We have a customer who runs machine-tending arms in its own plants and pays for every repair itself. It wants a rotary joint module that bolts in as one unit, with motor, holding brake and position feedback inside and a hole through the middle for a 35 mm hose bundle. We'd build 400 a year. The arm carries 50 kg at 0.7 m from the axis. Ratings are 484 N m rated, 1,400 N m for emergency stops and collisions, and 119 degrees a second. It should come back to a position within 30 arcseconds, hold its load when the power fails, and know where it is on restart without homing.

The links exist, so the faces are fixed. The output link has a 140 mm register and sixteen M6 screws on a 122 mm circle. The fixed link has a 170 mm register and twelve M6 on 158 mm. Total length is 190 mm at most, cable exits included, and mass 11 kg at most. Power comes from a 220 V three-phase servo drive in the cabinet, 1,500 W at most for this axis, over an 8 mm power cable and a 5.5 mm signal cable (BiSS-C), both leaving at the back. The cells get hosed down, so IP67. Rooms reach 40 °C. Full torque at full speed fills about a third of any ten minutes, and the fixed link carries off about 3.5 W per degree. The customer's fitters must be able to change a cable or the position sensor with the joint still in the arm, and without soldering.

Aim for 1,500 dollars in parts and labour. We're a gear-cutting and motor-winding shop. Beyond gear cutters, there's money for one new hard tool for this size, and none for casting or forging dies.

**Design reasoning**

The payload alone asks 50 × 9.81 × 0.7 = 343 N m, 71% of the 484 N m rating. The other 141 N m is for the link's own weight and for acceleration. The 1,400 N m case is rare, but every piece between the two links has to carry it. The rest is packing: all this inside 170 mm across and 190 mm long, round a hose bundle.

**From 6.4 to 484 N m in 190 mm**

A direct drive would be simplest. With a gap radius of 65 mm, 120 mm of stack and 25 kPa of magnetic shear, it gives 2π × 0.065² × 0.12 × 25,000 = 80 N m, a sixth of what I need. So there is a gear. A planetary set with one arcminute of backlash misses the 30 arcseconds by a factor of two. A strain wave gear has almost no backlash and is short.

A cup-shaped flexspline has its diaphragm running inward, where the hoses go. I take the hat shape, whose diaphragm runs outward to a clamped brim. It stands still, with 200 teeth of module 0.5, and the circular spline round it has 202 and turns. Each turn of the cam moves the output on by two teeth, which gives 101:1.

At an estimated 75% efficiency the motor must give 484 / (101 × 0.75) = 6.4 N m, and 18.5 N m at the momentary limit. At 2,000 r/min the output turns at 118.8 deg/s. A 51:1 gear would need twice the motor torque, so about 50 mm of stack instead of 25. That makes the module 194.5 mm long, which is too much.

The flexspline's sleeve is 0.5 thick on a 100 bore. Its shear is 2 × 484,000 / (π × 100.5² × 0.5) = 61 MPa at rated torque and 176 MPa at 1,400 N m. The knee between sleeve and diaphragm is worse, because it also bends twice a turn. I estimate 290 MPa there at rated torque, still to be tested. A forged blank would last longer in fatigue, but there is no money for the die, so I cut it from tempered 42CrMo4 hollow bar and hob it on a mandrel. Peening needs no die, and a broken knee drops the load whatever the brake does, so the knee is shot-peened on both faces and must pass a fatigue test before release. Peening can distort a thin sleeve, so the knee is first turned to size, and peened while the sleeve ahead of it is still thick. Turning the sleeve to 0.5 then stops short of the peened skin, and hobbing follows. Whether the teeth then stay round is to be tested. The sprung sleeve flares, so its teeth lie on a one-degree cone.

The output runs on one crossed roller bearing: forty-two rollers of 9 mm on a 133 circle. It carries thrust, radial load and tilting in 29 mm, where a spaced pair would be longer and need a second set of seats. Both rings stay whole. The rollers enter by a 14 mm radial hole, which a pinned plug closes. The outer ring is itself the 170 register.

The customer's output screws pass through flange and circular spline into threads in the inner ring, so they clamp the whole output stack. At 1,400 N m each of the sixteen takes 1,400 / (16 × 0.061) = 1,430 N, which at a friction of 0.15 asks for 9.6 kN of clamping. The twelve fixed screws need 9.8 kN. Class 8.8 has no margin for that, so the fitting instructions will say 12.9.

**Hoses beside a shaft at 2,000 r/min**

The motor shaft has a 49 bore, but hoses can't lie against it. A 45 mm tube fixed to the output flange runs through it with a 42 bore, so the hoses see at most 20 r/min. The tube has its own bearing in the rear cover.

The shaft is located by a 60 × 78 × 10 ball bearing in the bearing plate, clamped on its outer ring and held on its inner ring by a pressed sleeve. The bearings at the cam and at the rear float, so heat can't load the three against each other. The front one sits inside the loaded cam, so the cam has a solid collar behind it to resist pinching.

The motor is frameless, with eighteen slots and twenty poles. The gap measures 82 mm in the stator and 80.6 mm over the rotor band, 0.7 a side. Rated torque over that bore is 6.4 / (2π × 0.041² × 0.025) = 24 kPa. The one hard tool goes to the laminations, because 50 sheets a joint makes 20,000 a year. The housings are turned and milled from aluminium, since die castings would need a die. Steel won't do: the motor housing alone holds 0.31 dm³, and in steel it would add 1.6 kg and take the joint past 11 kg.

**Stopping, and waking up in the right place**

A brake on the output would have to hold 484 N m. On the motor shaft it holds 484 / 101 = 4.8 N m even if the gear had no friction. Six springs of 49 N clamp a disc with two linings at 46 mm radius and a friction of 0.4: 294 × 2 × 0.4 × 0.046 = 10.8 N m. Three pillars, ground together, set the 0.2 gap. The brake lies on the motor side of its carrier, away from the encoder.

The absolute encoder also sits on the motor shaft. With 17 bits a turn, one step is 0.1 arcsecond at the output. A counter on the drive's battery keeps the turns. A second encoder on the output would see the gear's wind-up, but I leave it out for the price.

**Water, leads and the way in**

Lip seals close the output bearing, both ends of the gear room and the tube's rear end. Eight O-rings close the static joints, and one lies under each gland. The two seals at motor speed run on hardened sleeves.

Phase, brake and thermistor leads share a notch in the brake's rim and a window in the carrier, wide enough for their connectors. The leads are joined by plugs and one earth screw. For service, six screws and slack gland nuts let the cover slide back along the cables. Encoder board, plugs and earth screw are then in reach.

Assembly starts with the roller bearing, then circular spline, flexspline, bearing plate, and housing with stator. The shaft enters from the front, through the flexspline's open end. Rotor and brake follow from the rear. The rear bearing is pressed on while the shaft's nose, 2 mm proud of the circular spline, stands on an anvil, so no balls carry the press. Only then does the output flange close the front. The joint can be run open before the cover goes on.

**Against the brief**

- Length: met, 149 plus a 20.5 gland makes 169.5 mm.
- Mass: met. My sum of the pieces comes to 10.24 kg, and 70 g of grease makes the 10.31 kg I specify. That is under 11, and the first joint will be weighed.
- Hoses: met, 42 mm bore for a 35 mm bundle.
- Link faces: met, registers of 140 and 170, circles of 122 and 158.
- Speed: 2,000 r/min gives 118.8 deg/s. The full 119 takes 2,003 r/min, to be tested.
- 484 and 1,400 N m, and 50 kg at 0.7 m: the sleeve and the link screws are sized above, to be tested. The teeth, and the knee at 1,400 N m, still have to be worked out. The tooth form is my own, and the mesh and the knee are the weakest points. The knee's fatigue test holds up release.
- Repeatability: to be tested. The encoder resolves it, but the gear decides it.
- Power: 6.4 × 209 = 1,340 W at the shaft, plus about 116 W in winding, iron and brake, makes 1,456 W. It rests on the 75%, so to be tested.
- Heat: about 450 W at full torque and speed, for a third of the time, is 150 W, or 43 K over the room through the link alone, if the joint rests on its brake in between. Moving or holding by motor then adds heat, so I need the customer's whole cycle to finish this sum. To be tested. Run without pause it would be 129 K, so this is no continuous rating, and the thermistor must trip the drive. Even at a third, a 40 °C room means an 83 °C case, which burns at a touch: three yellow hot-surface labels stand round the motor housing, so that one shows from any side, and fitters must let it cool before they touch it.
- Holding: 10.8 against 4.8 N m on paper, to be tested. Lining wear widens the gap, and at 0.4 I estimate that a hot coil on low voltage only just releases. Beyond that the brake drags and would wear away unseen, so the joint's instructions set two checks in the drive. At every start, with the brake shut, the motor pushes 4.8 N m each way and the shaft must stand still. The load adds at most 4.8, and a sound brake holds those 9.6. If it slips, the motor holds the load until the arm is set down. After each release the drive turns the output 0.1 degree each way and halves the difference between the two torques, which leaves friction alone. At rated load the gear takes 6.4 N m up and gives back 3.2 down, so that is (6.4 - 3.2) / 2 = 1.6 N m, against 12.4 with the brake still shut. At 5 N m the drive stops the joint.
- Restart without homing: met while the drive's battery lives and the signal cable stays plugged in. After a cable or sensor change the joint must be homed once.
- IP67: to be tested, and with a water jet as well, because the 7 covers immersion but not hosing.
- Sensor change in the arm, no soldering: met, from the rear.
- Cable change in the arm, no soldering: met, with the cables I supply. The phase and signal plugs, 13.6 and 12 mm wide, don't pass the glands' 10 and 7.5 mm mouths. A spare cover with both cables and their plugs already on it avoids that, but the hoses must be drawn out to change it. So the first set and the spares come with plugs on and the drive end bare. At 8 and 5.5 mm, that end threads outward from inside the cover, once the old cable's plugs are cut off and it is drawn out. The cabinet needs screw terminals for the bare cores, and a strip of them, which isn't in the model yet, is to come with each joint.
- Cost: not costed, so the 1,500 dollars isn't shown, and parts and labour must be priced before release. Bar stock for the flexspline, machined housings and a single encoder serve it.
- Repairs: how long the cam's bearing, the running seals and the grease last at this heat is open. I must work out their lives, and from them the service intervals, before the customer can count on either.

design.py (build123d, millimetres) builds the pieces and their assembly, and ends with product, the parts list, where each made piece names the folder of its shop programs. Its other words: bodies: what moves as one, the first standing still; joins: how the copies of a body hold; joints: a tree, each at 0 in the pose drawn; stops: copies that meet at the end of a range; couples: gears, screws, belts and cables; springs: their two ends; cables: drawn only; order: each copy with the way it comes from, and how far; show: about six seconds of the product at work; stands: false if it is held, hung or bolted down; mounted: what a wall, door or bench holds; part_of: the larger machine; in_place: wound, tied or threaded where it sits; yearly: how many are made in a year; spec: the ratings, loads, sizes and flows of such a product; drives: what moves each axis; tools: tool points with their payload. Part 1 of 2:

FILE: design.py
"""Hollow-shaft robot joint module, 170 mm, 220 V: strain wave gear, crossed roller bearing, motor, brake, encoder.

Round pieces are built about their z axis; z is the station, counted from the output face toward the rear cover.
Angles are counted about z from the line midway between the two cable glands.
"""
import math

from build123d import *


# ---------------------------------------------------------------- outside
RING_D, BAND_D, BODY_D, FLANGE_D, NECK_D, BORE_D = 170, 169.5, 143, 140, 132, 42
Z_SPLINE, Z_SKIRT, Z_RING, Z_BRIM, Z_PLATE, Z_HOUSING = 8, 12, 25, 54, 58, 63
Z_BARREL, Z_CARRIER, Z_COVER, LENGTH = 75, 120, 124, 149
EDGE, SEAM, MOUTH, LEAD = 0.5, 0.3, 1.5, 0.6  # chamfers: outer edges, seams, the bore's mouth, lead-ins
SLIDE_PLAY, BOND_PLAY, SEAT_PLAY, SEAT_GRIP, SLEEVE_GRIP, SHRINK_GRIP = 0.04, 0.1, 0.02, 0.02, 0.04, 0.1  # on the diameter
SPIGOT_PLAY = 0.02  # H6/h5 pilots, fine turned or ground, and gauged: each holds the next bearing seat within 0.01 of the axis
OUTPUT_PCD, OUTPUT_HOLE, OUTPUT_THREAD, OUTPUT_DEPTH = 122, 6.5, 6, 9  # size 40 gear output: 16 x M6 on 122
FIXED_PCD, FIXED_HOLE = 158, 6.6  # size 40 gear housing: 12 x M6 on 158
FLANGE_SINK_D, FLANGE_SINK = 10, 5.5
SINK_D, SINK = 8, 4.5  # counterbores behind the housing's flange
COVER_PCD, COVER_SINK_D, COVER_SINK = 134, 6, 5.5
GLAND_PCD, GLAND_PITCH, GLAND_STUB = 106, 1.5, 5  # EN 60423 entries, M16 x 1.5 and M12 x 1.5
POWER_GLAND = dict(angle=15, thread=16, af=18, height=20.5, cable=8)
SIGNAL_GLAND = dict(angle=-15, thread=12, af=14, height=19, cable=5.5)
GLAND_CORD, GLAND_GROOVE_W, GLAND_GROOVE_H = 1, 1.4, 0.75  # the O-ring under each gland's collar


def spaced(count, first=0.0):
    return [first + k * 360 / count for k in range(count)]


OUTPUT_ANGLES, FLANGE_SCREWS, FIXED_ANGLES = spaced(16, 11.25), spaced(4), spaced(12)
HOUSING_SCREWS, COVER_SCREWS, GEAR_DOWELS, COVER_DOWEL = spaced(6, 45), spaced(6), spaced(2, 75), [90]
CARRIER_SCREWS, CARRIER_SINK_D, CARRIER_SINK = spaced(4, 45), 5, 2.7  # under the cover
LABELS, LABEL_ARC, LABEL_L, LABEL_T, Z_LABEL = spaced(3, 20), 20, 25, 0.2, 85  # hot-surface labels round the motor housing

# ---------------------------------------------------------------- screws, dowels and O-rings
PITCH = {2.5: 0.45, 3: 0.5, 4: 0.7, 5: 0.8, 6: 1.0}
CLEAR = {2.5: 2.7, 3: 3.4, 4: 4.5}
RUN_OUT = 2  # pitches of drilled hole below a blind thread
FLANGE_TAP, HOUSING_TAP, COVER_TAP, CARRIER_TAP, CLAMP_TAP = 7, 10, 8, 8, 8  # depths of the blind threads
DOWEL_D, DOWEL_SLIP, COVER_DOWEL_D, COVER_DOWEL_SLIP, DOWEL_L = 4, 4.1, 3, 3.1, 20
GEAR_DOWEL_DEPTH, COVER_DOWEL_DEPTH, PLUG_PIN_DEPTH = 7, 10, DOWEL_L + 0.5
DOWEL_SLOT_L = 5  # one dowel places the flexspline by a round hole, the other clocks it by a radial slot, H8 across
CORD, GROOVE_W, GROOVE_H = 1.5, 2.2, 1.1  # ISO 3601 face groove for a 1.5 cord
SPLINE_PILOT, BRIM_SEAL_D, BRIM_BORE, PLATE_PILOT, REAR_PILOT, HEAD_SEAL_D = 109, 142, 138, 130, 124, 50
SPIGOT, PLATE_STEP = 3, 2

# ---------------------------------------------------------------- strain wave gear
MODULE, FLEX_TEETH, RIGID_TEETH, PRESSURE_ANGLE = 0.5, 200, 202, 20
RATIO = RIGID_TEETH // (RIGID_TEETH - FLEX_TEETH)
WAVE = 1.1 * MODULE  # the cam's rise: over the balls the teeth mesh 0.6 deep at its lobes and clear by 0.5 between them
SHIFT, TOOTH_CONE = 2.77, 1  # the sprung sleeve flares by this angle, so the shift grows from its open end toward the brim
FLEX_BORE, FLEX_WALL, FLEX_TIP_D, FLEX_KNEE = 100, 0.5, 103.78, 2.5
Z_FLEX, Z_TEETH_END, TEETH_RAMP = 9, 24, 4
RIGID_TIP_D, RIGID_ROOT_D, SPACE_AT_TIP, SPACE_AT_ROOT, SPLINE_RELIEF = 103.7, 105.3, 0.92, 0.2, 105.6
CAM_D, CAM_W, Z_CAM, WAVE_BALL, WAVE_BALLS, WAVE_RING = 75, 15, 10, 9.5, 23, 2.2
CAM_LEAD, NOSE_D, Z_NOSE, NOSE_ROOM = 2.5, 72, 6, (62, 86)  # a circlip on the nose takes the gear's thrust, 700 N at most
# The sealed gear room holds 70 g of lithium grease for strain wave gears, NLGI 2, which is left undrawn

# ---------------------------------------------------------------- crossed roller bearing
ROLLER_PCD, ROLLER_D, ROLLER_L, ROLLERS, Z_ROLLERS = 133, 9, 8.7, 42, 43.5  # graded for a light preload, but drawn with 0.01 of play
TRACK = (ROLLER_D + 0.01) / math.sqrt(2)  # half the diagonal of the square between the two V tracks
TRACK_RELIEF_W, TRACK_RELIEF = 1.5, 0.3
RING_BORE, Z_INNER_END = 134, 52
SPACER_W, SPACER_T = 8.8, 0.9  # rollers and spacers fill the track but for 0.5 in all
PLUG_D, PLUG_PLAY, PLUG_ANGLE, PLUG_SUNK = 14, 0.03, 135, 0.5
PLUG_RELIEF = 0.02  # its share of the track is finish milled just clear of the rollers, not ground with the ring
PORT_ANGLE, PORT_THREAD, PORT_TAP, PORT_D = 195, 5, 7, 1.4  # the grease port, which opens into the track's relief

# ---------------------------------------------------------------- shaft, bearings and seals (bore, outside, width)
FRONT_BEARING, MAIN_BEARING, REAR_BEARING, TUBE_BEARING = (50, 65, 7), (60, 78, 10), (55, 68, 7), (45, 55, 6)
FRONT_GRIP = 0.01  # k5, under a bearing with C3 clearance: the aluminium tube grows into its inner ring as the gear warms
OUTPUT_SEAL, FRONT_SEAL, SHAFT_SEAL, TUBE_SEAL = (132, 146, 7), (50, 58, 4), (65, 80, 8), (45, 52, 4)
Z_WAVE_SPRING, Z_FRONT_SEAL, Z_MAIN, Z_SHAFT_SEAL, Z_REAR, Z_TUBE_BEARING = 17, 19, 38, 52, 123.5, 138
BOSS_D, BOSS_BORE, CLAMP_PCD, CLAMP_T, CLAMP_SCREWS = 95, 73, 87, 3, spaced(6)
CLAMP_NIP = 0.2  # the main bearing stands so far proud of its boss, and the clamp ring bears on it
# Both fast seals run on hardened, plunge-ground sleeves, whose cones lead the lips on (DIN 3760).
TUBE_SLEEVE_BORE, Z_TUBE_SLEEVE_END, TUBE_SLEEVE_CONE = 45.5, 28, (3.5, 4)  # a cone: how far under size, and how long
SHAFT_SLEEVE_BORE, SHAFT_SLEEVE_CONE, TUBE_CONE = 59, (2, 2.5), (1, 1.2)  # these two meet their seals from the back
CAM_CLIP, HUB_CLIP, TUBE_CLIP = (70.5, 0.8, 4), (56.7, 0.8, 3), (44, 0.6, 3)  # light spiral rings: groove diameter, thickness, width
CLIP_PLAY, FLOAT, SEAL_GAP = 0.1, 0.5, 0.3
SHAFT_BORE, CAM_COLLAR, SHAFT_WAIST, ROTOR_SEAT, Z_SHAFT_END = 49, 79, 64, 58, 136
Z_COLLAR_END = 30  # the collar and the full wall behind the slim front seal keep the loaded cam from pinching the bearing inside it
TUBE_D, TUBE_HEAD, Z_TUBE = 45, 54, 2.5

# ---------------------------------------------------------------- motor
SLOTS, POLES, STATOR_D, STATOR_BORE, SHEET, SHEETS, Z_STACK = 18, 20, 123, 82, 0.5, 50, 68
STACK = SHEET * SHEETS
TOOTH_W, SLOT_MOUTH, SHOE_R, SLOT_R0, SLOT_R1, SLOT_CORNER = 7, 2.5, 42, 43, 57, 1
STATOR_PIN_D, STATOR_PIN_ANGLE, STATOR_NOTCH = 3, 310, 3.1  # half in the housing and half in the yoke, behind a tooth
LINER, END_T, END_TURN, COIL_GAP, COIL_R = 0.25, 1.5, 4.5, 0.6, (43.6, 55.8)
CORE, Z_CORE = STACK + 2 * END_T, Z_STACK - END_T  # the stack with its two end insulators
PHASE_SLOTS = spaced(6)  # the slots in which two phases meet
LINK_RING, LINK_H, LINK_GAP = (110, 115), 3, 14  # links and star point; they leave so many degrees free round the thermistor
POTTING_D, POTTING_COVER = 117.5, 1.2
Z_LINKS = Z_CORE + CORE + 1
Z_POTTING, Z_POTTING_END = Z_CORE - END_TURN - POTTING_COVER, Z_CORE + CORE + END_TURN + POTTING_COVER
MAGNET_D, MAGNET_T, MAGNET_ARC, BAND_T = 80, 3, 16, 0.3
ROTOR_D, ROTOR_LIP, ROTOR_NECK, Z_ROTOR = MAGNET_D - 2 * MAGNET_T, 77, 66, 66
KEY_W, KEY_H, KEY_L, KEY_SUNK, Z_KEY = 6, 4, 36, 2.5, 90.5  # DIN 6885-3 low key, through rotor hub and brake hub
KEYWAY_TOP = ROTOR_SEAT / 2 + KEY_H - KEY_SUNK + 0.2

# ---------------------------------------------------------------- brake
BRAKE_D, BRAKE_BORE, BRAKE_PCD, Z_BRAKE, Z_WEB = 118, 70, 109, 110, 122
BRAKE_SINK_D, BRAKE_SINK = 6, 3.2
COIL_ROOM, COIL_DEPTH = (83, 100), 9
PLATE_T, PLATE_BORE, DISC_CORE, LINING_T, LINING = 2.8, 72, 1.5, 0.75, (82, 101)
DISC_T = DISC_CORE + 2 * LINING_T
BRAKE_GAP = 0.2  # set by grinding the three pillars together, to the disc and armature in hand
Z_ARMATURE = Z_BRAKE - BRAKE_GAP - PLATE_T
Z_DISC = Z_ARMATURE - DISC_T
PILLAR_D, NOTCH_W, COUNTERSINK = 6, 6.5, 6.8  # the countersink takes an ISO 10642 M3
DISC_D = BRAKE_PCD - PILLAR_D - 1  # the pillars keep the loose disc within 0.5 of the axis, half of the hub's lead-in
HUB_AF, HUB_D, HUB_L, Z_HUB, HUB_PLAY, HUB_LEAD = 64, 70, 9, 100.5, 0.3, 1
HUB_CORNER = 45  # the keyway lies in a corner of the square
SPRING_D, SPRING_WIRE, SPRING_COILS, SPRING_FREE, SPRING_FITTED, POCKET_D = 6, 1, 5, 13, 10, 6.4  # 49 N each, 10.8 N m in all
BRAKE_SPRINGS, BRAKE_PILLARS, BRAKE_SCREWS = spaced(6, 5), spaced(3, 95), spaced(3, 80)

# ---------------------------------------------------------------- carrier, encoder and wiring room
Z_DECK, Z_LID, CARRIER_BOSS, COVER_BOSS, COVER_POCKET = Z_COVER + SPIGOT, LENGTH - GLAND_STUB, 76, 62, 123
# All leads share one way: an open notch in the brake, then a window in the carrier. Their sockets pass through both, grommet and all.
LEAD_R, LEAD_ANGLE, SLOT_W, SLOT_ARC, GROMMET_T, LEAD_NOTCH_W = 56.5, 155, 8, 30, 0.8, 12
PHASE_LEAD_ANGLE, COIL_LEAD_ANGLE, COIL_LEAD_W = 148, 160, 4
THERMISTOR, THERMISTOR_ANGLE = (1.8, 3, 4), 170  # it lies against the outside of an end turn
THERMISTOR_PLACE = Rot(0, 0, THERMISTOR_ANGLE) * Pos(COIL_R[1] + THERMISTOR[0] / 2, 0, Z_CORE + CORE)
EARTH_PCD, EARTH_ANGLE, LUG_T, LUG_L, LUG_BARREL = 98, 45, 1, 11, 3.4
LOCK_WASHER = (4.3, 9, 0.5)  # DIN 137 M4, pressed flat
ENCODER_BORE, ENCODER_RING, ENCODER_RING_T, Z_ENCODER_RING = 53, (68, 87), 1.6, 136
ENCODER_COLLAR, Z_ENCODER_SCREW, Z_ENCODER_DISC, Z_ENCODER_END = 61, 132.8, 134.5, 137
SET_SCREWS, FLAT, FLAT_W = (0, 90), 0.5, 4  # two flats on the shaft give the encoder its angle
BOARD_ANGLE, BOARD_ARC, BOARD_R, BOARD_T, Z_BOARD = 240, 84, (33, 59), 1.6, 139
BRACKET_PCD, BRACKET_W, BRACKET_T, POST_D, POST_TAP = 108, 9, 3.5, 6, 6
POSTS, BRACKET_SCREWS = (-24, 24), (-10, 10)
SOCKET_R, SOCKET_INSET, SOCKET_L, SOCKET_H, PLUG_L = 49, 1, 4.3, 2.9, 2.5  # JST SH side-entry sockets at the board's two ends
MOTOR_PLUG, BRAKE_PLUG, PLUG_PLACE = (5.2, 13.6), (5.5, 8), 100  # width and height; angle
MOTOR_PLUG_R, INLINE_L, INLINE_GRIP = 56, 9, 7
BRAKE_PLUG_R = MOTOR_PLUG_R - (MOTOR_PLUG[0] + BRAKE_PLUG[0]) / 2
TIE_PCD, TIE_W, TIE_T, TIE_EYE_D, TIE_EYE_T = 87, 3.6, 1, 6.5, 1.5

# ---------------------------------------------------------------- turned contours, front to rear: (diameter, z[, chamfer])
# A negative chamfer is a radius. Each piece has its outside and its inside.


def o_ring_step(d, z, way):
    """The mouth of a pilot bore at z, opened out for an O-ring; way is +1 if the bore runs rearward from it."""
    return [(d + 2 * GROOVE_W, z), (d + 2 * GROOVE_W, z + way * GROOVE_H), (d, z + way * GROOVE_H, SEAM)][::way]


def groove(d, floor, z, width):
    return [(d, z), (floor, z), (floor, z + width), (d, z + width)]


def v_track(d, way):
    """A 90 degree roller track in a face of diameter d, with a grinding relief; way is +1 in the outer ring."""
    apex = ROLLER_PCD + way * 2 * TRACK
    half, land = abs(apex - d) / 2, TRACK_RELIEF_W / 2
    relief = groove(apex - way * 2 * land, apex + way * 2 * TRACK_RELIEF, Z_ROLLERS - land, TRACK_RELIEF_W)
    return [(d, Z_ROLLERS - half), *relief, (d, Z_ROLLERS + half)]


def plain(d, z0, z1, edge=SEAM):
    return [(d, z0, edge), (d, z1, edge)]


def lead_cone(d, z, cone, way):
    """The end at z of a seal's track, coned to lead the lip on; way is +1 at the track's front end."""
    return [(d - cone[0], z), (d, z + way * cone[1])][::way]


Z_MAIN_END, Z_REAR_END, Z_CAM_END = Z_MAIN + MAIN_BEARING[2], Z_REAR + REAR_BEARING[2], Z_CAM + CAM_W
Z_FRONT_SEAL_END, Z_TUBE_BEARING_END = Z_FRONT_SEAL + FRONT_SEAL[2], Z_TUBE_BEARING + TUBE_BEARING[2]
Z_PLATE_WEB, Z_PLATE_FLOOR, Z_BOSS, Z_TUBE_SEAL = Z_PLATE - PLATE_STEP, Z_HOUSING - SPIGOT, Z_MAIN + CLAMP_NIP, Z_TUBE_BEARING_END + SEAL_GAP
Z_CAM_CLIP, Z_HUB_CLIP, Z_TUBE_CLIP = Z_CAM - CAM_CLIP[1], Z_HUB + HUB_L, Z_TUBE_BEARING - FLOAT - TUBE_CLIP[1]
MAIN_SEAT, REAR_SEAT, HUB_SEAT = MAIN_BEARING[0] + SEAT_GRIP, REAR_BEARING[0] + SEAT_GRIP, ROTOR_SEAT - SLIDE_PLAY  # m5, m5, f7
FRONT_BORE, MAIN_BORE, REAR_BORE = (size[1] + SEAT_PLAY for size in (FRONT_BEARING, MAIN_BEARING, REAR_BEARING))  # H7
TUBE_SEAT, TUBE_BEARING_BORE, ENCODER_SEAT = TUBE_D - SEAT_PLAY, TUBE_BEARING[1] - SEAT_GRIP, ENCODER_BORE - SLIDE_PLAY  # g6, N7, f7
SLEEVE_SEAT, TUBE_SLEEVE_SEAT, STATOR_SEAT = SHAFT_SLEEVE_BORE + SLEEVE_GRIP, TUBE_SLEEVE_BORE + SLEEVE_GRIP, STATOR_D - SHRINK_GRIP

FLANGE = (plain(FLANGE_D, 0, Z_SKIRT, EDGE),
          [(BORE_D, 0, MOUTH), (BORE_D, Z_TUBE), (TUBE_HEAD, Z_TUBE), (TUBE_HEAD, Z_SPLINE, SEAM),
           (NECK_D, Z_SPLINE), (NECK_D, Z_SKIRT, EDGE)])
TUBE = ([(HEAD_SEAL_D, Z_TUBE), (HEAD_SEAL_D, Z_TUBE + GROOVE_H), *plain(TUBE_HEAD + SHRINK_GRIP, Z_TUBE + GROOVE_H, Z_CAM),
         (FRONT_BEARING[0] + FRONT_GRIP, Z_CAM), (FRONT_BEARING[0] + FRONT_GRIP, Z_WAVE_SPRING, LEAD),
         (TUBE_SLEEVE_SEAT, Z_WAVE_SPRING), (TUBE_SLEEVE_SEAT, Z_TUBE_SLEEVE_END), (TUBE_SEAT, Z_TUBE_SLEEVE_END + 1),
         *groove(TUBE_SEAT, TUBE_CLIP[0], Z_TUBE_CLIP, TUBE_CLIP[1] + CLIP_PLAY), *lead_cone(TUBE_SEAT, LENGTH, TUBE_CONE, -1)],
        [(BORE_D, Z_TUBE), (BORE_D, LENGTH, SEAM)])
TUBE_SLEEVE = ([(FRONT_SEAL[0], Z_WAVE_SPRING, SEAM), *lead_cone(FRONT_SEAL[0], Z_TUBE_SLEEVE_END, TUBE_SLEEVE_CONE, -1)],
               [(TUBE_SLEEVE_BORE, Z_WAVE_SPRING, EDGE), (TUBE_SLEEVE_BORE, Z_TUBE_SLEEVE_END)])
SHAFT_SLEEVE = ([*lead_cone(SHAFT_SEAL[0], Z_MAIN_END, SHAFT_SLEEVE_CONE, 1), (SHAFT_SEAL[0], Z_ROTOR, SEAM)],
                plain(SHAFT_SLEEVE_BORE, Z_MAIN_END, Z_ROTOR, EDGE))
CIRCULAR_SPLINE = ([*plain(NECK_D - SPIGOT_PLAY, Z_SPLINE, Z_RING, EDGE),
                    (SPLINE_PILOT - SPIGOT_PLAY, Z_RING), (SPLINE_PILOT - SPIGOT_PLAY, Z_RING + SPIGOT, EDGE)],
                   [(RIGID_TIP_D, Z_SPLINE), (RIGID_TIP_D, Z_RING), (SPLINE_RELIEF, Z_RING), (SPLINE_RELIEF, Z_RING + SPIGOT, SEAM)])
INNER_RING = ([(NECK_D, Z_RING, LEAD), *v_track(NECK_D, -1), (NECK_D, Z_INNER_END, EDGE)],
              [*o_ring_step(SPLINE_PILOT, Z_RING, 1), (SPLINE_PILOT, Z_INNER_END, EDGE)])
OUTER_RING = (plain(RING_D, Z_RING, Z_BRIM, EDGE),
              [(OUTPUT_SEAL[1], Z_RING, SEAM), (OUTPUT_SEAL[1], Z_RING + OUTPUT_SEAL[2]),
               (RING_BORE, Z_RING + OUTPUT_SEAL[2], SEAM), *v_track(RING_BORE, 1), (RING_BORE, Z_BRIM - 2),
               (BRIM_BORE, Z_BRIM - 2), (BRIM_BORE, Z_BRIM, SEAM)])
FLEX_D = FLEX_BORE + 2 * FLEX_WALL
FLEXSPLINE = ([(FLEX_TIP_D, Z_FLEX), (FLEX_TIP_D, Z_TEETH_END), (FLEX_D, Z_TEETH_END + TEETH_RAMP),
               (FLEX_D, Z_BRIM, -FLEX_KNEE), *plain(BAND_D, Z_BRIM, Z_PLATE, EDGE)],
              [(FLEX_BORE, Z_FLEX, SEAM), (FLEX_BORE, Z_BRIM + FLEX_WALL, -FLEX_KNEE - FLEX_WALL),
               (BRIM_BORE, Z_BRIM + FLEX_WALL, -1), (BRIM_BORE, Z_PLATE, SEAM)])
BEARING_PLATE = ([(BOSS_D, Z_BOSS, EDGE), (BOSS_D, Z_PLATE_WEB, -2), (BRIM_BORE - SPIGOT_PLAY, Z_PLATE_WEB, EDGE),
                  (BRIM_BORE - SPIGOT_PLAY, Z_PLATE), (BAND_D, Z_PLATE, EDGE), (BAND_D, Z_HOUSING, SEAM)],
                 [(MAIN_BORE, Z_BOSS, LEAD), (MAIN_BORE, Z_MAIN_END), (BOSS_BORE, Z_MAIN_END, SEAM), (BOSS_BORE, Z_SHAFT_SEAL),
                  (SHAFT_SEAL[1], Z_SHAFT_SEAL), (SHAFT_SEAL[1], Z_PLATE_FLOOR, LEAD), (PLATE_PILOT, Z_PLATE_FLOOR),
                  (PLATE_PILOT, Z_HOUSING, SEAM)])
MOTOR_HOUSING = ([(PLATE_PILOT - SPIGOT_PLAY, Z_PLATE_FLOOR + FLOAT, SEAM), (PLATE_PILOT - SPIGOT_PLAY, Z_HOUSING),
                  (BAND_D, Z_HOUSING, SEAM), (BAND_D, Z_BARREL, EDGE), (BODY_D, Z_BARREL, -1), (BODY_D, Z_CARRIER, SEAM)],
                 [(POTTING_D + FLOAT, Z_PLATE_FLOOR + FLOAT, SEAM), (POTTING_D + FLOAT, Z_STACK), (STATOR_SEAT, Z_STACK),
                  (STATOR_SEAT, Z_STACK + STACK + 1), (REAR_PILOT, Z_STACK + STACK + 3), *o_ring_step(REAR_PILOT, Z_CARRIER, -1)])
BRAKE_CARRIER = ([(REAR_PILOT - SPIGOT_PLAY, Z_CARRIER - SPIGOT, EDGE), (REAR_PILOT - SPIGOT_PLAY, Z_CARRIER),
                  *plain(BODY_D, Z_CARRIER, Z_COVER), (REAR_PILOT - SPIGOT_PLAY, Z_COVER), (REAR_PILOT - SPIGOT_PLAY, Z_DECK, EDGE),
                  (CARRIER_BOSS, Z_DECK), (CARRIER_BOSS, Z_REAR_END, EDGE)],
                 [(BRAKE_D, Z_CARRIER - SPIGOT, LEAD), (BRAKE_D, Z_WEB), (REAR_BEARING[1] - 4, Z_WEB, SEAM),
                  (REAR_BEARING[1] - 4, Z_REAR - FLOAT), (REAR_BORE, Z_REAR - FLOAT), (REAR_BORE, Z_REAR_END, LEAD)])
REAR_COVER = ([(BODY_D, Z_COVER, SEAM), (BODY_D, LENGTH, EDGE)],
              [*o_ring_step(REAR_PILOT, Z_COVER, 1), (REAR_PILOT, Z_TUBE_BEARING), (TUBE_BEARING_BORE, Z_TUBE_BEARING, LEAD),
               (TUBE_BEARING_BORE, Z_TUBE_BEARING_END), (TUBE_SEAL[1], Z_TUBE_BEARING_END, SEAM), (TUBE_SEAL[1], Z_TUBE_SEAL + TUBE_SEAL[2]),
               (TUBE_D + 1, Z_TUBE_SEAL + TUBE_SEAL[2]), (TUBE_D + 1, LENGTH, SEAM)])
SHAFT = ([(NOSE_D, Z_NOSE, SEAM), *groove(NOSE_D, CAM_CLIP[0], Z_CAM_CLIP - CLIP_PLAY, CAM_CLIP[1] + CLIP_PLAY),
          (CAM_COLLAR, Z_CAM, CAM_LEAD), (CAM_COLLAR, Z_COLLAR_END, EDGE),
          (SHAFT_WAIST, Z_COLLAR_END, -2), (SHAFT_WAIST, Z_MAIN, SEAM),
          (MAIN_SEAT, Z_MAIN), (MAIN_SEAT, Z_MAIN_END - 1), (SLEEVE_SEAT, Z_MAIN_END), (SLEEVE_SEAT, Z_ROTOR - 2),
          (HUB_SEAT, Z_ROTOR), *groove(HUB_SEAT, HUB_CLIP[0], Z_HUB_CLIP, HUB_CLIP[1] + CLIP_PLAY),
          (HUB_SEAT, Z_REAR, SEAM), (REAR_SEAT, Z_REAR),
          (REAR_SEAT, Z_REAR_END - FLOAT, SEAM), (ENCODER_SEAT, Z_REAR_END - FLOAT), (ENCODER_SEAT, Z_SHAFT_END, SEAM)],
         [(FRONT_BORE, Z_NOSE, LEAD), (FRONT_BORE, Z_FRONT_SEAL), (FRONT_SEAL[1], Z_FRONT_SEAL, LEAD),
          (FRONT_SEAL[1], Z_FRONT_SEAL_END), (SHAFT_BORE + 4, Z_FRONT_SEAL_END), (SHAFT_BORE, Z_TUBE_SLEEVE_END),
          (SHAFT_BORE, Z_SHAFT_END, EDGE)])
ROTOR_HUB = ([(ROTOR_LIP, Z_ROTOR, SEAM), (ROTOR_LIP, Z_STACK), (ROTOR_D, Z_STACK), (ROTOR_D, Z_STACK + STACK + 1, EDGE),
              (ROTOR_NECK, Z_STACK + STACK + 1), (ROTOR_NECK, Z_HUB, SEAM)], plain(ROTOR_SEAT, Z_ROTOR, Z_HUB))
BRAKE_BODY = (plain(BRAKE_D - BOND_PLAY, Z_BRAKE, Z_WEB, EDGE), plain(BRAKE_BORE, Z_BRAKE, Z_WEB))
BRAKE_HUB = ([(HUB_D, Z_HUB, LEAD), (HUB_D, Z_HUB + HUB_L, HUB_LEAD)], plain(ROTOR_SEAT, Z_HUB, Z_HUB + HUB_L))
BRAKE_PILLAR = (plain(PILLAR_D, 0, Z_BRAKE - Z_DISC), plain(CLEAR[3], 0, Z_BRAKE - Z_DISC, 0))
ENCODER_HUB = ([(ENCODER_COLLAR, Z_REAR_END, SEAM), (ENCODER_COLLAR, Z_ENCODER_DISC),
                *plain(ENCODER_RING[1], Z_ENCODER_DISC, Z_ENCODER_RING), (ENCODER_RING[0] - BOND_PLAY, Z_ENCODER_RING),
                (ENCODER_RING[0] - BOND_PLAY, Z_ENCODER_END, SEAM)],
               [*plain(ENCODER_BORE, Z_REAR_END, Z_SHAFT_END), (COVER_BOSS, Z_SHAFT_END), (COVER_BOSS, Z_ENCODER_END, SEAM)])


# ---------------------------------------------------------------- sketches and features that many pieces share
ON_BASE = (Align.CENTER, Align.CENTER, Align.MIN)


def polar(r, angle):
    return r * math.cos(math.radians(angle)), r * math.sin(math.radians(angle))


def swung(points, angle):
    c, s = polar(1, angle)
    return [(x * c - y * s, x * s + y * c) for x, y in points]


def on_circle(pcd, angles):
    return [polar(pcd / 2, a) for a in angles]


def half_section(outside, inside):
    """The sketch that a turned piece is revolved from."""
    corners = [*outside, *reversed(inside)]
    with BuildSketch(Plane.XZ) as sketch:
        Polygon(*[(d / 2, z) for d, z, *_ in corners], align=None)
        for d, z, size in (c for c in corners if len(c) == 3 and c[2]):
            corner = sketch.vertices().sort_by_distance((d / 2, z, 0))[0]
            if size > 0:
                chamfer(corner, size)
            else:
                fillet(corner, -size)
    return sketch.sketch


def annulus(bore, outside, z=0):
    with BuildSketch(Plane.XY.offset(z)) as sketch:
        Circle(outside / 2)
        Circle(bore / 2, mode=Mode.SUBTRACT)
    return sketch.sketch


def circles(d, pcd, angles, z):
    with BuildSketch(Plane.XY.offset(z)) as sketch:
        with Locations(*on_circle(pcd, angles)):
            Circle(d / 2)
    return sketch.sketch


def holes(d, pcd, angles, z0, z1):
    """A pattern of axial holes in the piece that is being built."""
    extrude(circles(d, pcd, angles, z0), z1 - z0, mode=Mode.SUBTRACT)


def tapped(d, pcd, angles, z, depth):
    """Blind threads from the face at z (a negative depth runs forward), with the tap drill's run-out."""
    holes(d, pcd, angles, z, z + depth)
    holes(d - PITCH[d], pcd, angles, z, z + depth + math.copysign(RUN_OUT * PITCH[d], depth))


def reamed(d, pcd, angles, z, depth):
    """Blind dowel holes forward from the face at z (a negative depth runs rearward), with the drill's run-out."""
    holes(d, pcd, angles, z, z - depth)
    holes(d - 0.2, pcd, angles, z, z - depth - math.copysign(EDGE, depth))


def keyway(z0, z1):
    with BuildSketch(Plane.XY.offset(z0)) as sketch:
        Rectangle(KEYWAY_TOP, KEY_W, align=(Align.MIN, Align.CENTER))
    extrude(sketch.sketch, z1 - z0, mode=Mode.SUBTRACT)


def shift_at(z):
    return SHIFT + (z - Z_FLEX) * math.tan(math.radians(TOOTH_CONE)) / MODULE


def flex_space(z):
    """The space between two flexspline teeth at z; each flank, 1 mm high, is the chord of its involute"""
    alpha = math.radians(PRESSURE_ANGLE)
    base, root, top = MODULE * FLEX_TEETH * math.cos(alpha), MODULE * (FLEX_TEETH + 2 * shift_at(z) - 2.5), FLEX_TIP_D + 0.04

    def half_tooth(d):
        roll = math.acos(base / d)
        return math.degrees((math.pi / 2 + 2 * shift_at(z) * math.tan(alpha)) / FLEX_TEETH + math.tan(alpha) - alpha - math.tan(roll) + roll)

    return [polar(d / 2, half_tooth(d)) for d in (root, top)] + [polar(d / 2, 360 / FLEX_TEETH - half_tooth(d)) for d in (top, root)]


def rigid_teeth():
    """The circular spline's toothed hole; each space envelops the path of a flexspline tooth."""
    space = [(RIGID_TIP_D / 2, -SPACE_AT_TIP / 2), (RIGID_ROOT_D / 2, -SPACE_AT_ROOT / 2),
             (RIGID_ROOT_D / 2, SPACE_AT_ROOT / 2), (RIGID_TIP_D / 2, SPACE_AT_TIP / 2)]
    return [p for a in spaced(RIGID_TEETH) for p in swung(space, a)]


def stator_slot():
    """One slot between two parallel teeth, from inside the bore outward."""
    c, s = polar(1, 180 / SLOTS)
    side = [(STATOR_BORE / 2 - 1, SLOT_MOUTH / 2), (SHOE_R, SLOT_MOUTH / 2),
            *[(r, (r * s - TOOTH_W / 2) / c) for r in (SLOT_R0, SLOT_R1)]]
    return [(x, -y) for x, y in side] + side[::-1]


def slot_sketch():
    with BuildSketch() as slot:
        Polygon(*stator_slot(), align=None)
        fillet([v for v in slot.vertices() if v.X > SHOE_R + 0.1], SLOT_CORNER)
    return slot.sketch


def slotted_ring(bore, outside, z=0):
    slot = slot_sketch()
    with BuildSketch(Plane.XY.offset(z)) as sketch:
        add(annulus(bore, outside))
        with PolarLocations(0, SLOTS):
            add(slot, mode=Mode.SUBTRACT)
    return sketch.sketch


def dowel_slot():
    """The flexspline's slot for the second dowel; it points at the first."""
    with BuildSketch(Plane.XY.offset(Z_BRIM)) as sketch:
        with PolarLocations(FIXED_PCD / 2, 1, GEAR_DOWELS[1]):
            SlotOverall(DOWEL_SLOT_L, DOWEL_D)
    return sketch.sketch


def lead_slot(width, r=LEAD_R, z=Z_DECK):
    """The way for the leads, as an arc of that width at radius r."""
    with BuildSketch(Plane.XY.offset(z)) as sketch:
        with BuildLine(mode=Mode.PRIVATE):
            middle = CenterArc((0, 0), r, LEAD_ANGLE - SLOT_ARC / 2, SLOT_ARC)
        SlotArc(middle, width)
    return sketch.sketch


def lead_notch(z0, z1):
    """The open notch in the brake's rim that the leads lie in."""
    extrude(lead_slot(LEAD_NOTCH_W, BRAKE_D / 2, z0), z1 - z0, dir=(0, 0, 1), mode=Mode.SUBTRACT)


def radial(angle, r, z):
    """A sketch plane that faces outward at radius r; its x runs along the axis."""
    return Plane((*polar(r, angle), z), x_dir=(0, 0, 1), z_dir=(*polar(1, angle), 0))


# ---------------------------------------------------------------- output side
def make_output_flange():
    with BuildPart() as flange:
        revolve(half_section(*FLANGE), Axis.Z)
        holes(OUTPUT_HOLE, OUTPUT_PCD, OUTPUT_ANGLES, 0, Z_SPLINE)
        holes(CLEAR[4], OUTPUT_PCD, FLANGE_SCREWS, 0, Z_SPLINE)
        holes(FLANGE_SINK_D, OUTPUT_PCD, FLANGE_SCREWS, 0, FLANGE_SINK)
        mouths = flange.edges().filter_by(GeomType.CIRCLE).group_by(Axis.Z)[0]
        chamfer([e for e in mouths if e.radius < FLANGE_SINK_D], SEAM)
        extrude(annulus(SPLINE_PILOT, SPLINE_PILOT + 2 * GROOVE_W, Z_SPLINE), -GROOVE_H, mode=Mode.SUBTRACT)
        extrude(annulus(*NOSE_ROOM, Z_SPLINE), Z_NOSE - 1 - Z_SPLINE, mode=Mode.SUBTRACT)
    return flange.part


def make_bore_tube():
    with BuildPart() as tube:
        revolve(half_section(*TUBE), Axis.Z)
    return tube.part


def make_tube_sleeve():
    with BuildPart() as sleeve:
        revolve(half_section(*TUBE_SLEEVE), Axis.Z)
    return sleeve.part


def make_circular_spline():
    with BuildPart() as spline:
        revolve(half_section(*CIRCULAR_SPLINE), Axis.Z)
        holes(OUTPUT_HOLE, OUTPUT_PCD, OUTPUT_ANGLES, Z_SPLINE, Z_RING)
        holes(CLEAR[4], OUTPUT_PCD, FLANGE_SCREWS, Z_SPLINE, Z_RING)
        with BuildSketch(Plane.XY.offset(Z_SPLINE)):
            Polygon(*rigid_teeth(), align=None)
        extrude(amount=Z_RING - Z_SPLINE, mode=Mode.SUBTRACT)
    return spline.part


def make_inner_ring():
    with BuildPart() as ring:
        revolve(half_section(*INNER_RING), Axis.Z)
        tapped(OUTPUT_THREAD, OUTPUT_PCD, OUTPUT_ANGLES, Z_RING, OUTPUT_DEPTH)
        tapped(4, OUTPUT_PCD, FLANGE_SCREWS, Z_RING, FLANGE_TAP)
    return ring.part


# ---------------------------------------------------------------- fixed side of the gear
def make_outer_ring():
    with BuildPart() as ring:
        revolve(half_section(*OUTER_RING), Axis.Z)
        holes(FIXED_HOLE, FIXED_PCD, FIXED_ANGLES, Z_RING, Z_BRIM)
        mouths = ring.edges().filter_by(GeomType.CIRCLE).group_by(Axis.Z)[0]
        chamfer([e for e in mouths if e.radius < FIXED_HOLE], SEAM)
        tapped(4, FIXED_PCD, HOUSING_SCREWS, Z_BRIM, -HOUSING_TAP)
        reamed(DOWEL_D, FIXED_PCD, GEAR_DOWELS, Z_BRIM, GEAR_DOWEL_DEPTH)
        reamed(DOWEL_D, FIXED_PCD, [PLUG_ANGLE], Z_BRIM, PLUG_PIN_DEPTH)
        extrude(annulus(BRIM_SEAL_D, BRIM_SEAL_D + 2 * GROOVE_W, Z_BRIM), -GROOVE_H, mode=Mode.SUBTRACT)
        with BuildSketch(radial(PLUG_ANGLE, RING_D / 2, Z_ROLLERS)):
            Circle(PLUG_D / 2)
        extrude(amount=(NECK_D - RING_D) / 2, mode=Mode.SUBTRACT)
        port = PITCH[PORT_THREAD]
        for d, depth in ((PORT_THREAD, PORT_TAP), (PORT_THREAD - port, PORT_TAP + RUN_OUT * port), (PORT_D, (RING_D - ROLLER_PCD) / 2)):
            with BuildSketch(radial(PORT_ANGLE, RING_D / 2, Z_ROLLERS)):
                Circle(d / 2)
            extrude(amount=-depth, mode=Mode.SUBTRACT)
    return ring.part


def make_loading_plug():
    """Closes the hole that the rollers go in by, and carries its share of the outer track. It lies along x."""
    with BuildPart() as plug:
        with BuildSketch(radial(0, RING_BORE / 2, Z_ROLLERS)):
            Circle((PLUG_D - PLUG_PLAY) / 2)
        extrude(amount=(RING_D - RING_BORE) / 2 - PLUG_SUNK)
        chamfer(plug.edges().filter_by(GeomType.CIRCLE), SEAM)
        revolve(half_section([(d + 2 * PLUG_RELIEF, z) for d, z in v_track(NECK_D, 1)], []), Axis.Z, mode=Mode.SUBTRACT)
        holes(DOWEL_D, FIXED_PCD, [0], Z_RING, Z_BRIM)
    return plug.part


def make_flexspline():
    """The wave generator springs its toothed end into the circular spline; it is drawn round, as it is made"""
    with BuildPart() as space:
        for z in (Z_FLEX - 1, Z_TEETH_END + TEETH_RAMP):
            with BuildSketch(Plane.XY.offset(z)):
                Polygon(*flex_space(z), align=None)
        loft(ruled=True)
    with BuildPart() as spline:
        revolve(half_section(*FLEXSPLINE), Axis.Z)
        holes(FIXED_HOLE, FIXED_PCD, FIXED_ANGLES, Z_BRIM, Z_PLATE)
        holes(CLEAR[4], FIXED_PCD, HOUSING_SCREWS, Z_BRIM, Z_PLATE)
        holes(DOWEL_D, FIXED_PCD, GEAR_DOWELS[:1], Z_BRIM, Z_PLATE)
        extrude(dowel_slot(), Z_PLATE - Z_BRIM, mode=Mode.SUBTRACT)
        with PolarLocations(0, FLEX_TEETH):
            add(space.part, mode=Mode.SUBTRACT)
    return spline.part


def make_bearing_plate():
    with BuildPart() as plate:
        revolve(half_section(*BEARING_PLATE), Axis.Z)
        holes(FIXED_HOLE, FIXED_PCD, FIXED_ANGLES, Z_PLATE, Z_HOUSING)
        holes(CLEAR[4], FIXED_PCD, HOUSING_SCREWS, Z_PLATE, Z_HOUSING)
        holes(DOWEL_SLIP, FIXED_PCD, GEAR_DOWELS, Z_PLATE, Z_HOUSING)
        extrude(annulus(BRIM_SEAL_D, BRIM_SEAL_D + 2 * GROOVE_W, Z_PLATE), GROOVE_H, mode=Mode.SUBTRACT)
        tapped(3, CLAMP_PCD, CLAMP_SCREWS, Z_BOSS, CLAMP_TAP)
    return plate.part


def make_clamp_ring():
    """Clamps the main bearing's outer ring against its shoulder."""
    with BuildPart() as ring:
        extrude(annulus(BOSS_BORE, BOSS_D), CLAMP_T)
        holes(CLEAR[3], CLAMP_PCD, CLAMP_SCREWS, 0, CLAMP_T)
    return ring.part


# ---------------------------------------------------------------- housings
Z_GEAR_DOWEL, Z_COVER_DOWEL, Z_STATOR_PIN = Z_BRIM - GEAR_DOWEL_DEPTH, Z_CARRIER - COVER_DOWEL_DEPTH, Z_PLATE_FLOOR + FLOAT


def make_motor_housing():
    with BuildPart() as housing:
        revolve(half_section(*MOTOR_HOUSING), Axis.Z)
        holes(FIXED_HOLE, FIXED_PCD, FIXED_ANGLES, Z_HOUSING, Z_BARREL)
        holes(CLEAR[4], FIXED_PCD, HOUSING_SCREWS, Z_HOUSING, Z_BARREL)
        holes(SINK_D, FIXED_PCD, HOUSING_SCREWS, Z_BARREL - SINK, Z_BARREL)
        holes(DOWEL_SLIP, FIXED_PCD, GEAR_DOWELS, Z_HOUSING, Z_GEAR_DOWEL + DOWEL_L + 1)
        tapped(3, COVER_PCD, COVER_SCREWS, Z_CARRIER, -COVER_TAP)
        tapped(2.5, COVER_PCD, CARRIER_SCREWS, Z_CARRIER, -CARRIER_TAP)
        reamed(COVER_DOWEL_D, COVER_PCD, COVER_DOWEL, Z_CARRIER, COVER_DOWEL_DEPTH)
        reamed(STATOR_PIN_D, STATOR_D, [STATOR_PIN_ANGLE], Z_STATOR_PIN, -DOWEL_L)
        extrude(annulus(BRIM_SEAL_D, BRIM_SEAL_D + 2 * GROOVE_W, Z_HOUSING), GROOVE_H, mode=Mode.SUBTRACT)
    return housing.part


def make_brake_carrier():
    with BuildPart() as carrier:
        revolve(half_section(*BRAKE_CARRIER), Axis.Z)
        holes(CLEAR[3], COVER_PCD, COVER_SCREWS, Z_CARRIER, Z_COVER)
        holes(COVER_DOWEL_SLIP, COVER_PCD, COVER_DOWEL, Z_CARRIER, Z_COVER)
        holes(CLEAR[2.5], COVER_PCD, CARRIER_SCREWS, Z_CARRIER, Z_COVER)
        holes(CARRIER_SINK_D, COVER_PCD, CARRIER_SCREWS, Z_COVER - CARRIER_SINK, Z_COVER)
        holes(CLEAR[3], BRAKE_PCD, BRAKE_SCREWS, Z_WEB, Z_DECK)
        holes(BRAKE_SINK_D, BRAKE_PCD, BRAKE_SCREWS, Z_DECK - BRAKE_SINK, Z_DECK)
        holes(3, BRACKET_PCD, [BOARD_ANGLE + a for a in BRACKET_SCREWS], Z_WEB, Z_DECK)
        holes(3, TIE_PCD, [PLUG_PLACE], Z_WEB, Z_DECK)
        holes(4, EARTH_PCD, [EARTH_ANGLE], Z_WEB, Z_DECK)
        extrude(lead_slot(SLOT_W), Z_CARRIER - SPIGOT - Z_DECK, dir=(0, 0, 1), mode=Mode.SUBTRACT)
    return carrier.part


def make_rear_cover():
    with BuildPart() as cover:
        revolve(half_section(*REAR_COVER), Axis.Z)
        extrude(annulus(COVER_BOSS, COVER_POCKET, Z_TUBE_BEARING), Z_LID - Z_TUBE_BEARING, mode=Mode.SUBTRACT)
        holes(CLEAR[3], COVER_PCD, COVER_SCREWS, Z_COVER, LENGTH)
        holes(COVER_DOWEL_SLIP, COVER_PCD, COVER_DOWEL, Z_COVER, Z_COVER_DOWEL + DOWEL_L + 1)
        holes(COVER_SINK_D, COVER_PCD, COVER_SCREWS, LENGTH - COVER_SINK, LENGTH)
        for gland in (POWER_GLAND, SIGNAL_GLAND):
            holes(gland["thread"], GLAND_PCD, [gland["angle"]], Z_LID, LENGTH)
    return cover.part


# ---------------------------------------------------------------- shaft and motor
CAM_AXES = ((CAM_D + SEAT_GRIP) / 2 + WAVE, (CAM_D + SEAT_GRIP) / 2 - WAVE)


def make_cam_shaft():
    with BuildPart() as shaft:
        revolve(half_section(*SHAFT), Axis.Z)
        with BuildSketch(Plane.XY.offset(Z_CAM)):  # the oval cam, finish milled true to the ground seats and not ground
            Circle(CAM_COLLAR)
            Ellipse(*CAM_AXES, mode=Mode.SUBTRACT)
        extrude(amount=CAM_W, mode=Mode.SUBTRACT)
        with BuildSketch(radial(0, ROTOR_SEAT / 2, Z_KEY)):
            SlotOverall(KEY_L, KEY_W)
        extrude(amount=-KEY_SUNK, mode=Mode.SUBTRACT)
        for angle in SET_SCREWS:
            with BuildSketch(radial(angle, ENCODER_BORE / 2, Z_ENCODER_SCREW)):
                Rectangle(FLAT_W, ENCODER_BORE / 2)
            extrude(amount=-FLAT, mode=Mode.SUBTRACT)
    return shaft.part


def make_shaft_sleeve():
    """Pressed home against the main bearing's inner ring, which it holds with 3 kN."""
    with BuildPart() as sleeve:
        revolve(half_section(*SHAFT_SLEEVE), Axis.Z)
    return sleeve.part


def make_rotor_hub():
    with BuildPart() as hub:
        revolve(half_section(*ROTOR_HUB), Axis.Z)
        keyway(Z_ROTOR, Z_HUB)
    return hub.part


def make_stator_lamination():
    with BuildPart() as sheet:
        extrude(slotted_ring(STATOR_BORE, STATOR_D), SHEET)
        holes(STATOR_NOTCH, STATOR_D, [STATOR_PIN_ANGLE], 0, SHEET)
    return sheet.part


def make_end_insulator():
    """Covers each end of the stack, so that the wire never meets a stamped edge."""
    with BuildPart() as board:
        extrude(slotted_ring(STATOR_BORE, POTTING_D), END_T)
    return board.part


def make_slot_liner():
    slot = slot_sketch()
    with BuildPart() as liner:
        with BuildSketch():
            add(slot)
            offset(slot, -LINER, mode=Mode.SUBTRACT)
            Rectangle(2 * SLOT_R0, SLOT_MOUTH + 2 * EDGE, mode=Mode.SUBTRACT)
        extrude(amount=CORE)
    return liner.part


def make_phase_separator():
    with BuildPart() as strip:
        with Locations((SLOT_R1 - LINER, 0, 0)):
            Box(SLOT_R1 - LINER - SLOT_R0, LINER, CORE + 2 * EDGE, align=(Align.MAX, Align.CENTER, Align.MIN))
    return strip.part


def make_stator_winding():
    """A coil round each insulated tooth, and the links and star point round their rear ends."""
    with BuildPart() as coil:
        for r in COIL_R:
            with BuildSketch(radial(0, r, Z_STACK + STACK / 2)):
                RectangleRounded(CORE + 2 * END_TURN, 2 * r * math.tan(math.pi / SLOTS) - COIL_GAP, END_TURN)
        loft(ruled=True)
        with BuildSketch(radial(0, SLOT_R0, Z_STACK + STACK / 2)):
            Rectangle(CORE, TOOTH_W + 2 * LINER)
        extrude(amount=SLOT_R1 - SLOT_R0, mode=Mode.SUBTRACT)
    with BuildPart() as winding:
        with BuildSketch(Plane.XY.offset(Z_LINKS)):
            add(annulus(*LINK_RING))
            Polygon((0, 0), *on_circle(BODY_D, [THERMISTOR_ANGLE + k * LINK_GAP / 2 for k in (-1, 1)]), align=None, mode=Mode.SUBTRACT)
        extrude(amount=LINK_H)
        with PolarLocations(0, SLOTS, 180 / SLOTS):
            add(coil.part)
    return winding.part

def make_stator_potting():
    """The epoxy in the slots and round the end windings; it covers all copper by 1.2 or more."""
    copper, liner, separator = make_stator_winding(), make_slot_liner(), make_phase_separator()
    with BuildPart() as resin:
        extrude(annulus(STATOR_BORE + 1, POTTING_D, Z_POTTING), Z_POTTING_END - Z_POTTING)
        extrude(slotted_ring(STATOR_BORE, STATOR_D, Z_CORE), CORE, mode=Mode.SUBTRACT)
        with Locations((0, 0, Z_CORE)), PolarLocations(0, SLOTS):
            add(liner, mode=Mode.SUBTRACT)
        with Locations((0, 0, Z_CORE - EDGE)), PolarLocations(0, len(PHASE_SLOTS)):
            add(separator, mode=Mode.SUBTRACT)
        add(copper, mode=Mode.SUBTRACT)
        with Locations(THERMISTOR_PLACE):
            Box(*THERMISTOR, align=ON_BASE, mode=Mode.SUBTRACT)
    return resin.part


def make_thermistor():
    with BuildPart() as sensor:
        Box(*THERMISTOR, align=ON_BASE)
    return sensor.part


def make_rotor_magnet():
    with BuildPart() as magnet:
        revolve(half_section(plain(MAGNET_D, 0, STACK), plain(ROTOR_D + BOND_PLAY, 0, STACK, EDGE)), Axis.Z, MAGNET_ARC)
    return magnet.part


def make_rotor_band():
    with BuildPart() as band:
        extrude(annulus(MAGNET_D, MAGNET_D + 2 * BAND_T), STACK)
    return band.part


def make_key():
    with BuildPart() as key:
        with BuildSketch():
            SlotOverall(KEY_L, KEY_W)
        extrude(amount=KEY_H)
    return key.part


# ---------------------------------------------------------------- brake
POCKET_DEPTH = SPRING_FITTED - BRAKE_GAP


def make_brake_body():
    with BuildPart() as body:
        revolve(half_section(*BRAKE_BODY), Axis.Z)
        extrude(annulus(*COIL_ROOM, Z_BRAKE), COIL_DEPTH, mode=Mode.SUBTRACT)
        holes(POCKET_D, BRAKE_PCD, BRAKE_SPRINGS, Z_BRAKE, Z_BRAKE + POCKET_DEPTH)
        holes(3, BRAKE_PCD, BRAKE_PILLARS + BRAKE_SCREWS, Z_BRAKE, Z_WEB)
        lead_notch(Z_BRAKE, Z_WEB)
        with BuildSketch(radial(COIL_LEAD_ANGLE, COIL_ROOM[1] / 2 - 1, Z_BRAKE)):  # the coil drops in with its leads and socket on
            Rectangle(COIL_DEPTH, COIL_LEAD_W, align=(Align.MIN, Align.CENTER))
        extrude(amount=LEAD_NOTCH_W / 2, mode=Mode.SUBTRACT)
    return body.part


def make_brake_coil():
    with BuildPart() as coil:
        extrude(annulus(COIL_ROOM[0] + 0.2, COIL_ROOM[1] - 0.2, Z_BRAKE + COIL_DEPTH), 0.5 - COIL_DEPTH)
    return coil.part


def make_brake_armature():
    with BuildPart() as plate:
        with BuildSketch():
            add(annulus(PLATE_BORE, BRAKE_D - 1))
            with PolarLocations((BRAKE_PCD + NOTCH_W) / 2, len(BRAKE_PILLARS), BRAKE_PILLARS[0]):  # it slides on the pillars
                SlotCenterToCenter(NOTCH_W, NOTCH_W, mode=Mode.SUBTRACT)
        extrude(amount=PLATE_T)
        lead_notch(0, PLATE_T)
    return plate.part


def make_brake_end_plate():
    with BuildPart() as plate:
        extrude(annulus(PLATE_BORE, BRAKE_D), PLATE_T)
        lead_notch(0, PLATE_T)
        with Locations(*[Pos(x, y) * Rot(180, 0, 0) for x, y in on_circle(BRAKE_PCD, BRAKE_PILLARS)]):
            CounterSinkHole(CLEAR[3] / 2, COUNTERSINK / 2, counter_sink_angle=90)
    return plate.part


def make_friction_disc():
    """The steel core that carries a lining on each face."""
    with BuildPart() as disc:
        with BuildSketch(mode=Mode.PRIVATE) as drive:
            Circle(HUB_D / 2 + 0.5)
            Rectangle(HUB_AF + HUB_PLAY, HUB_AF + HUB_PLAY, mode=Mode.INTERSECT)
            fillet(drive.vertices(), 4)
        with BuildSketch():
            Circle(DISC_D / 2)
            add(drive.sketch, mode=Mode.SUBTRACT)
        extrude(amount=DISC_CORE)
    return disc.part


def make_brake_lining():
    with BuildPart() as lining:
        extrude(annulus(*LINING), LINING_T)
    return lining.part


def make_brake_hub():
    with BuildPart() as hub:
        revolve(half_section(*BRAKE_HUB), Axis.Z)
        with BuildPart(mode=Mode.INTERSECT) as square:
            with Locations((0, 0, Z_HUB)):
                Box(HUB_AF, HUB_AF, HUB_L, rotation=(0, 0, HUB_CORNER), align=ON_BASE)
            chamfer(square.edges().group_by(Axis.Z)[-1], HUB_LEAD)
        keyway(Z_HUB, Z_HUB + HUB_L)
    return hub.part


def make_brake_pillar():
    with BuildPart() as pillar:
        revolve(half_section(*BRAKE_PILLAR), Axis.Z)
    return pillar.part


def make_brake_spring():
    with BuildPart() as spring:
        extrude(annulus(SPRING_D - 2 * SPRING_WIRE, SPRING_D), SPRING_FITTED)
    return spring.part


# ---------------------------------------------------------------- encoder
def make_encoder_hub():
    with BuildPart() as hub:
        revolve(half_section(*ENCODER_HUB), Axis.Z)
        for angle in SET_SCREWS:
            with BuildSketch(radial(angle, ENCODER_COLLAR / 2, Z_ENCODER_SCREW)):
                Circle(2.5 / 2)
            extrude(amount=ENCODER_BORE - ENCODER_COLLAR, mode=Mode.SUBTRACT)
    return hub.part


def make_encoder_ring():
    with BuildPart() as ring:
        revolve(half_section(plain(ENCODER_RING[1], 0, ENCODER_RING_T, 0), plain(ENCODER_RING[0], 0, ENCODER_RING_T)), Axis.Z)
    return ring.part


def make_encoder_bracket():
    with BuildPart() as bracket:
        with BuildSketch():
            with BuildLine(mode=Mode.PRIVATE):
                middle = CenterArc((0, 0), BRACKET_PCD / 2, POSTS[0], POSTS[1] - POSTS[0])
            SlotArc(middle, BRACKET_W)
        extrude(amount=BRACKET_T, dir=(0, 0, 1))
        extrude(circles(POST_D, BRACKET_PCD, POSTS, 0), Z_BOARD - Z_DECK)
        tapped(2.5, BRACKET_PCD, POSTS, Z_BOARD - Z_DECK, -POST_TAP)
        holes(CLEAR[3], BRACKET_PCD, BRACKET_SCREWS, 0, BRACKET_T)
    return bracket.part


def make_encoder_board():
    with BuildPart() as board:
        with BuildSketch() as outline:
            add(annulus(2 * BOARD_R[0], 2 * BOARD_R[1]))
            Polygon((0, 0), polar(BODY_D, -BOARD_ARC / 2), polar(BODY_D, BOARD_ARC / 2), align=None, mode=Mode.INTERSECT)
            fillet(outline.vertices(), 1)
        extrude(amount=BOARD_T)
        holes(CLEAR[2.5], BRACKET_PCD, POSTS, 0, BOARD_T)
    return board.part


# ---------------------------------------------------------------- bought bearings, seals and rings
def ball_set(size):
    """Pitch diameter, ball diameter and ring wall of a thin-section bearing."""
    bore, outside, _ = size
    section = (outside - bore) / 2
    return bore + section, 0.55 * section, 0.3 * section


def make_bearing_inner(size):
    """The inner ring, with the balls drawn fast to it"""
    bore, _, width = size
    pcd, ball, wall = ball_set(size)
    with BuildPart() as ring:
        revolve(half_section(plain(bore + 2 * wall, 0, width, 0), plain(bore, 0, width)), Axis.Z)
        with Locations((0, 0, width / 2)), PolarLocations(pcd / 2, 20, 9):
            Sphere(ball / 2, rotation=(0, 90, 0))
    return ring.part


def make_bearing_outer(size):
    _, outside, width = size
    pcd, ball, wall = ball_set(size)
    with BuildPart() as ring:
        revolve(half_section(plain(outside, 0, width), plain(outside - 2 * wall, 0, width, 0)), Axis.Z)
        with Locations((0, 0, width / 2)):
            Torus(pcd / 2, ball / 2 + 0.02, mode=Mode.SUBTRACT)
    return ring.part


def make_wave_bearing_inner():
    """The flexible bearing's inner ring, balls and cage, oval as they sit on the cam."""
    a, b, rise = CAM_D / 2 + WAVE, CAM_D / 2 - WAVE, (FLEX_BORE - CAM_D) / 4
    with BuildPart() as ring:
        with BuildSketch():
            Ellipse(a + WAVE_RING, b + WAVE_RING)
            Ellipse(a, b, mode=Mode.SUBTRACT)
        extrude(amount=CAM_W)
        with BuildSketch(Plane.XY.offset(CAM_W - 2)):
            Ellipse(a + rise + 1, b + rise + 1)
            Ellipse(a + rise - 1, b + rise - 1, mode=Mode.SUBTRACT)
        extrude(amount=-4)
        places = [polar(1, angle) for angle in spaced(WAVE_BALLS, 180)]
        with Locations(*[((a + rise) * c, (b + rise) * s, CAM_W / 2) for c, s in places]):
            Sphere(WAVE_BALL / 2)
    return ring.part


def make_wave_bearing_outer():
    """Its thin outer ring, which the balls on the cam's lobes press out by WAVE; it is drawn round like the flexspline"""
    with BuildPart() as ring:
        revolve(half_section(plain(FLEX_BORE - SEAT_PLAY, 0, CAM_W, LEAD), plain(FLEX_BORE - 2 * WAVE_RING, 0, CAM_W, 0)), Axis.Z)
        with Locations((0, 0, CAM_W / 2)):
            Torus((FLEX_BORE + CAM_D) / 4, WAVE_BALL / 2 + 0.02, mode=Mode.SUBTRACT)
    return ring.part


def make_roller():
    with BuildPart() as roller:
        Cylinder(ROLLER_D / 2, ROLLER_L)
        chamfer(roller.edges().filter_by(GeomType.CIRCLE), SEAM)
    return roller.part


def make_roller_spacer():
    with BuildPart() as spacer:
        with BuildSketch():
            RectangleRounded(SPACER_W, SPACER_W, 1, rotation=45)
        extrude(amount=SPACER_T / 2, both=True)
    return spacer.part


def make_lip_seal(size):
    """Its back lies at z = 0, and its lip is drawn 0.1 into the shaft."""
    bore, outside, width = size
    span = outside - bore
    back = [(outside, 0, SEAM), (outside, width, SEAM), (outside - 0.25 * span, width), (outside - 0.25 * span, 0.25 * width),
            (bore + 0.45 * span, 0.25 * width), (bore + 0.35 * span, 0.9 * width)]
    lip = [(bore + 0.25 * span, 0), (bore + 0.2 * span, 0.45 * width), (bore - 0.2, 0.7 * width), (bore + 0.15 * span, 0.9 * width)]
    with BuildPart() as seal:
        revolve(half_section(back, lip), Axis.Z)
    return seal.part


def make_o_ring(bore, cord=CORD):
    with BuildPart() as ring:
        Torus((bore + cord) / 2, cord / 2)
    return ring.part


def make_circlip(seat, thickness, width):
    """Two turns of flat wire, without lugs, round a groove of diameter seat."""
    with BuildPart() as clip:
        extrude(annulus(seat, seat + 2 * width), thickness)
        Box(seat, 10, thickness / 2, align=(Align.MIN, Align.CENTER, Align.MIN), mode=Mode.SUBTRACT)  # between the wire's ends
    return clip.part


def make_wave_spring():
    """One turn with a gap and four waves, drawn 0.1 into each seat."""
    strip, height = 0.7, Z_FRONT_SEAL - Z_WAVE_SPRING + 0.2
    with BuildPart() as spring:
        for angle in range(5, 356, 5):
            lift = (height - strip) * (1 - math.cos(math.radians(4 * angle))) / 2 - 0.1
            with BuildSketch(Plane.XZ.rotated((0, 0, angle))):
                with Locations((FRONT_BEARING[1] / 2 - 0.25, lift)):
                    Rectangle(2, strip, align=(Align.MAX, Align.MIN))
        loft()
    return spring.part
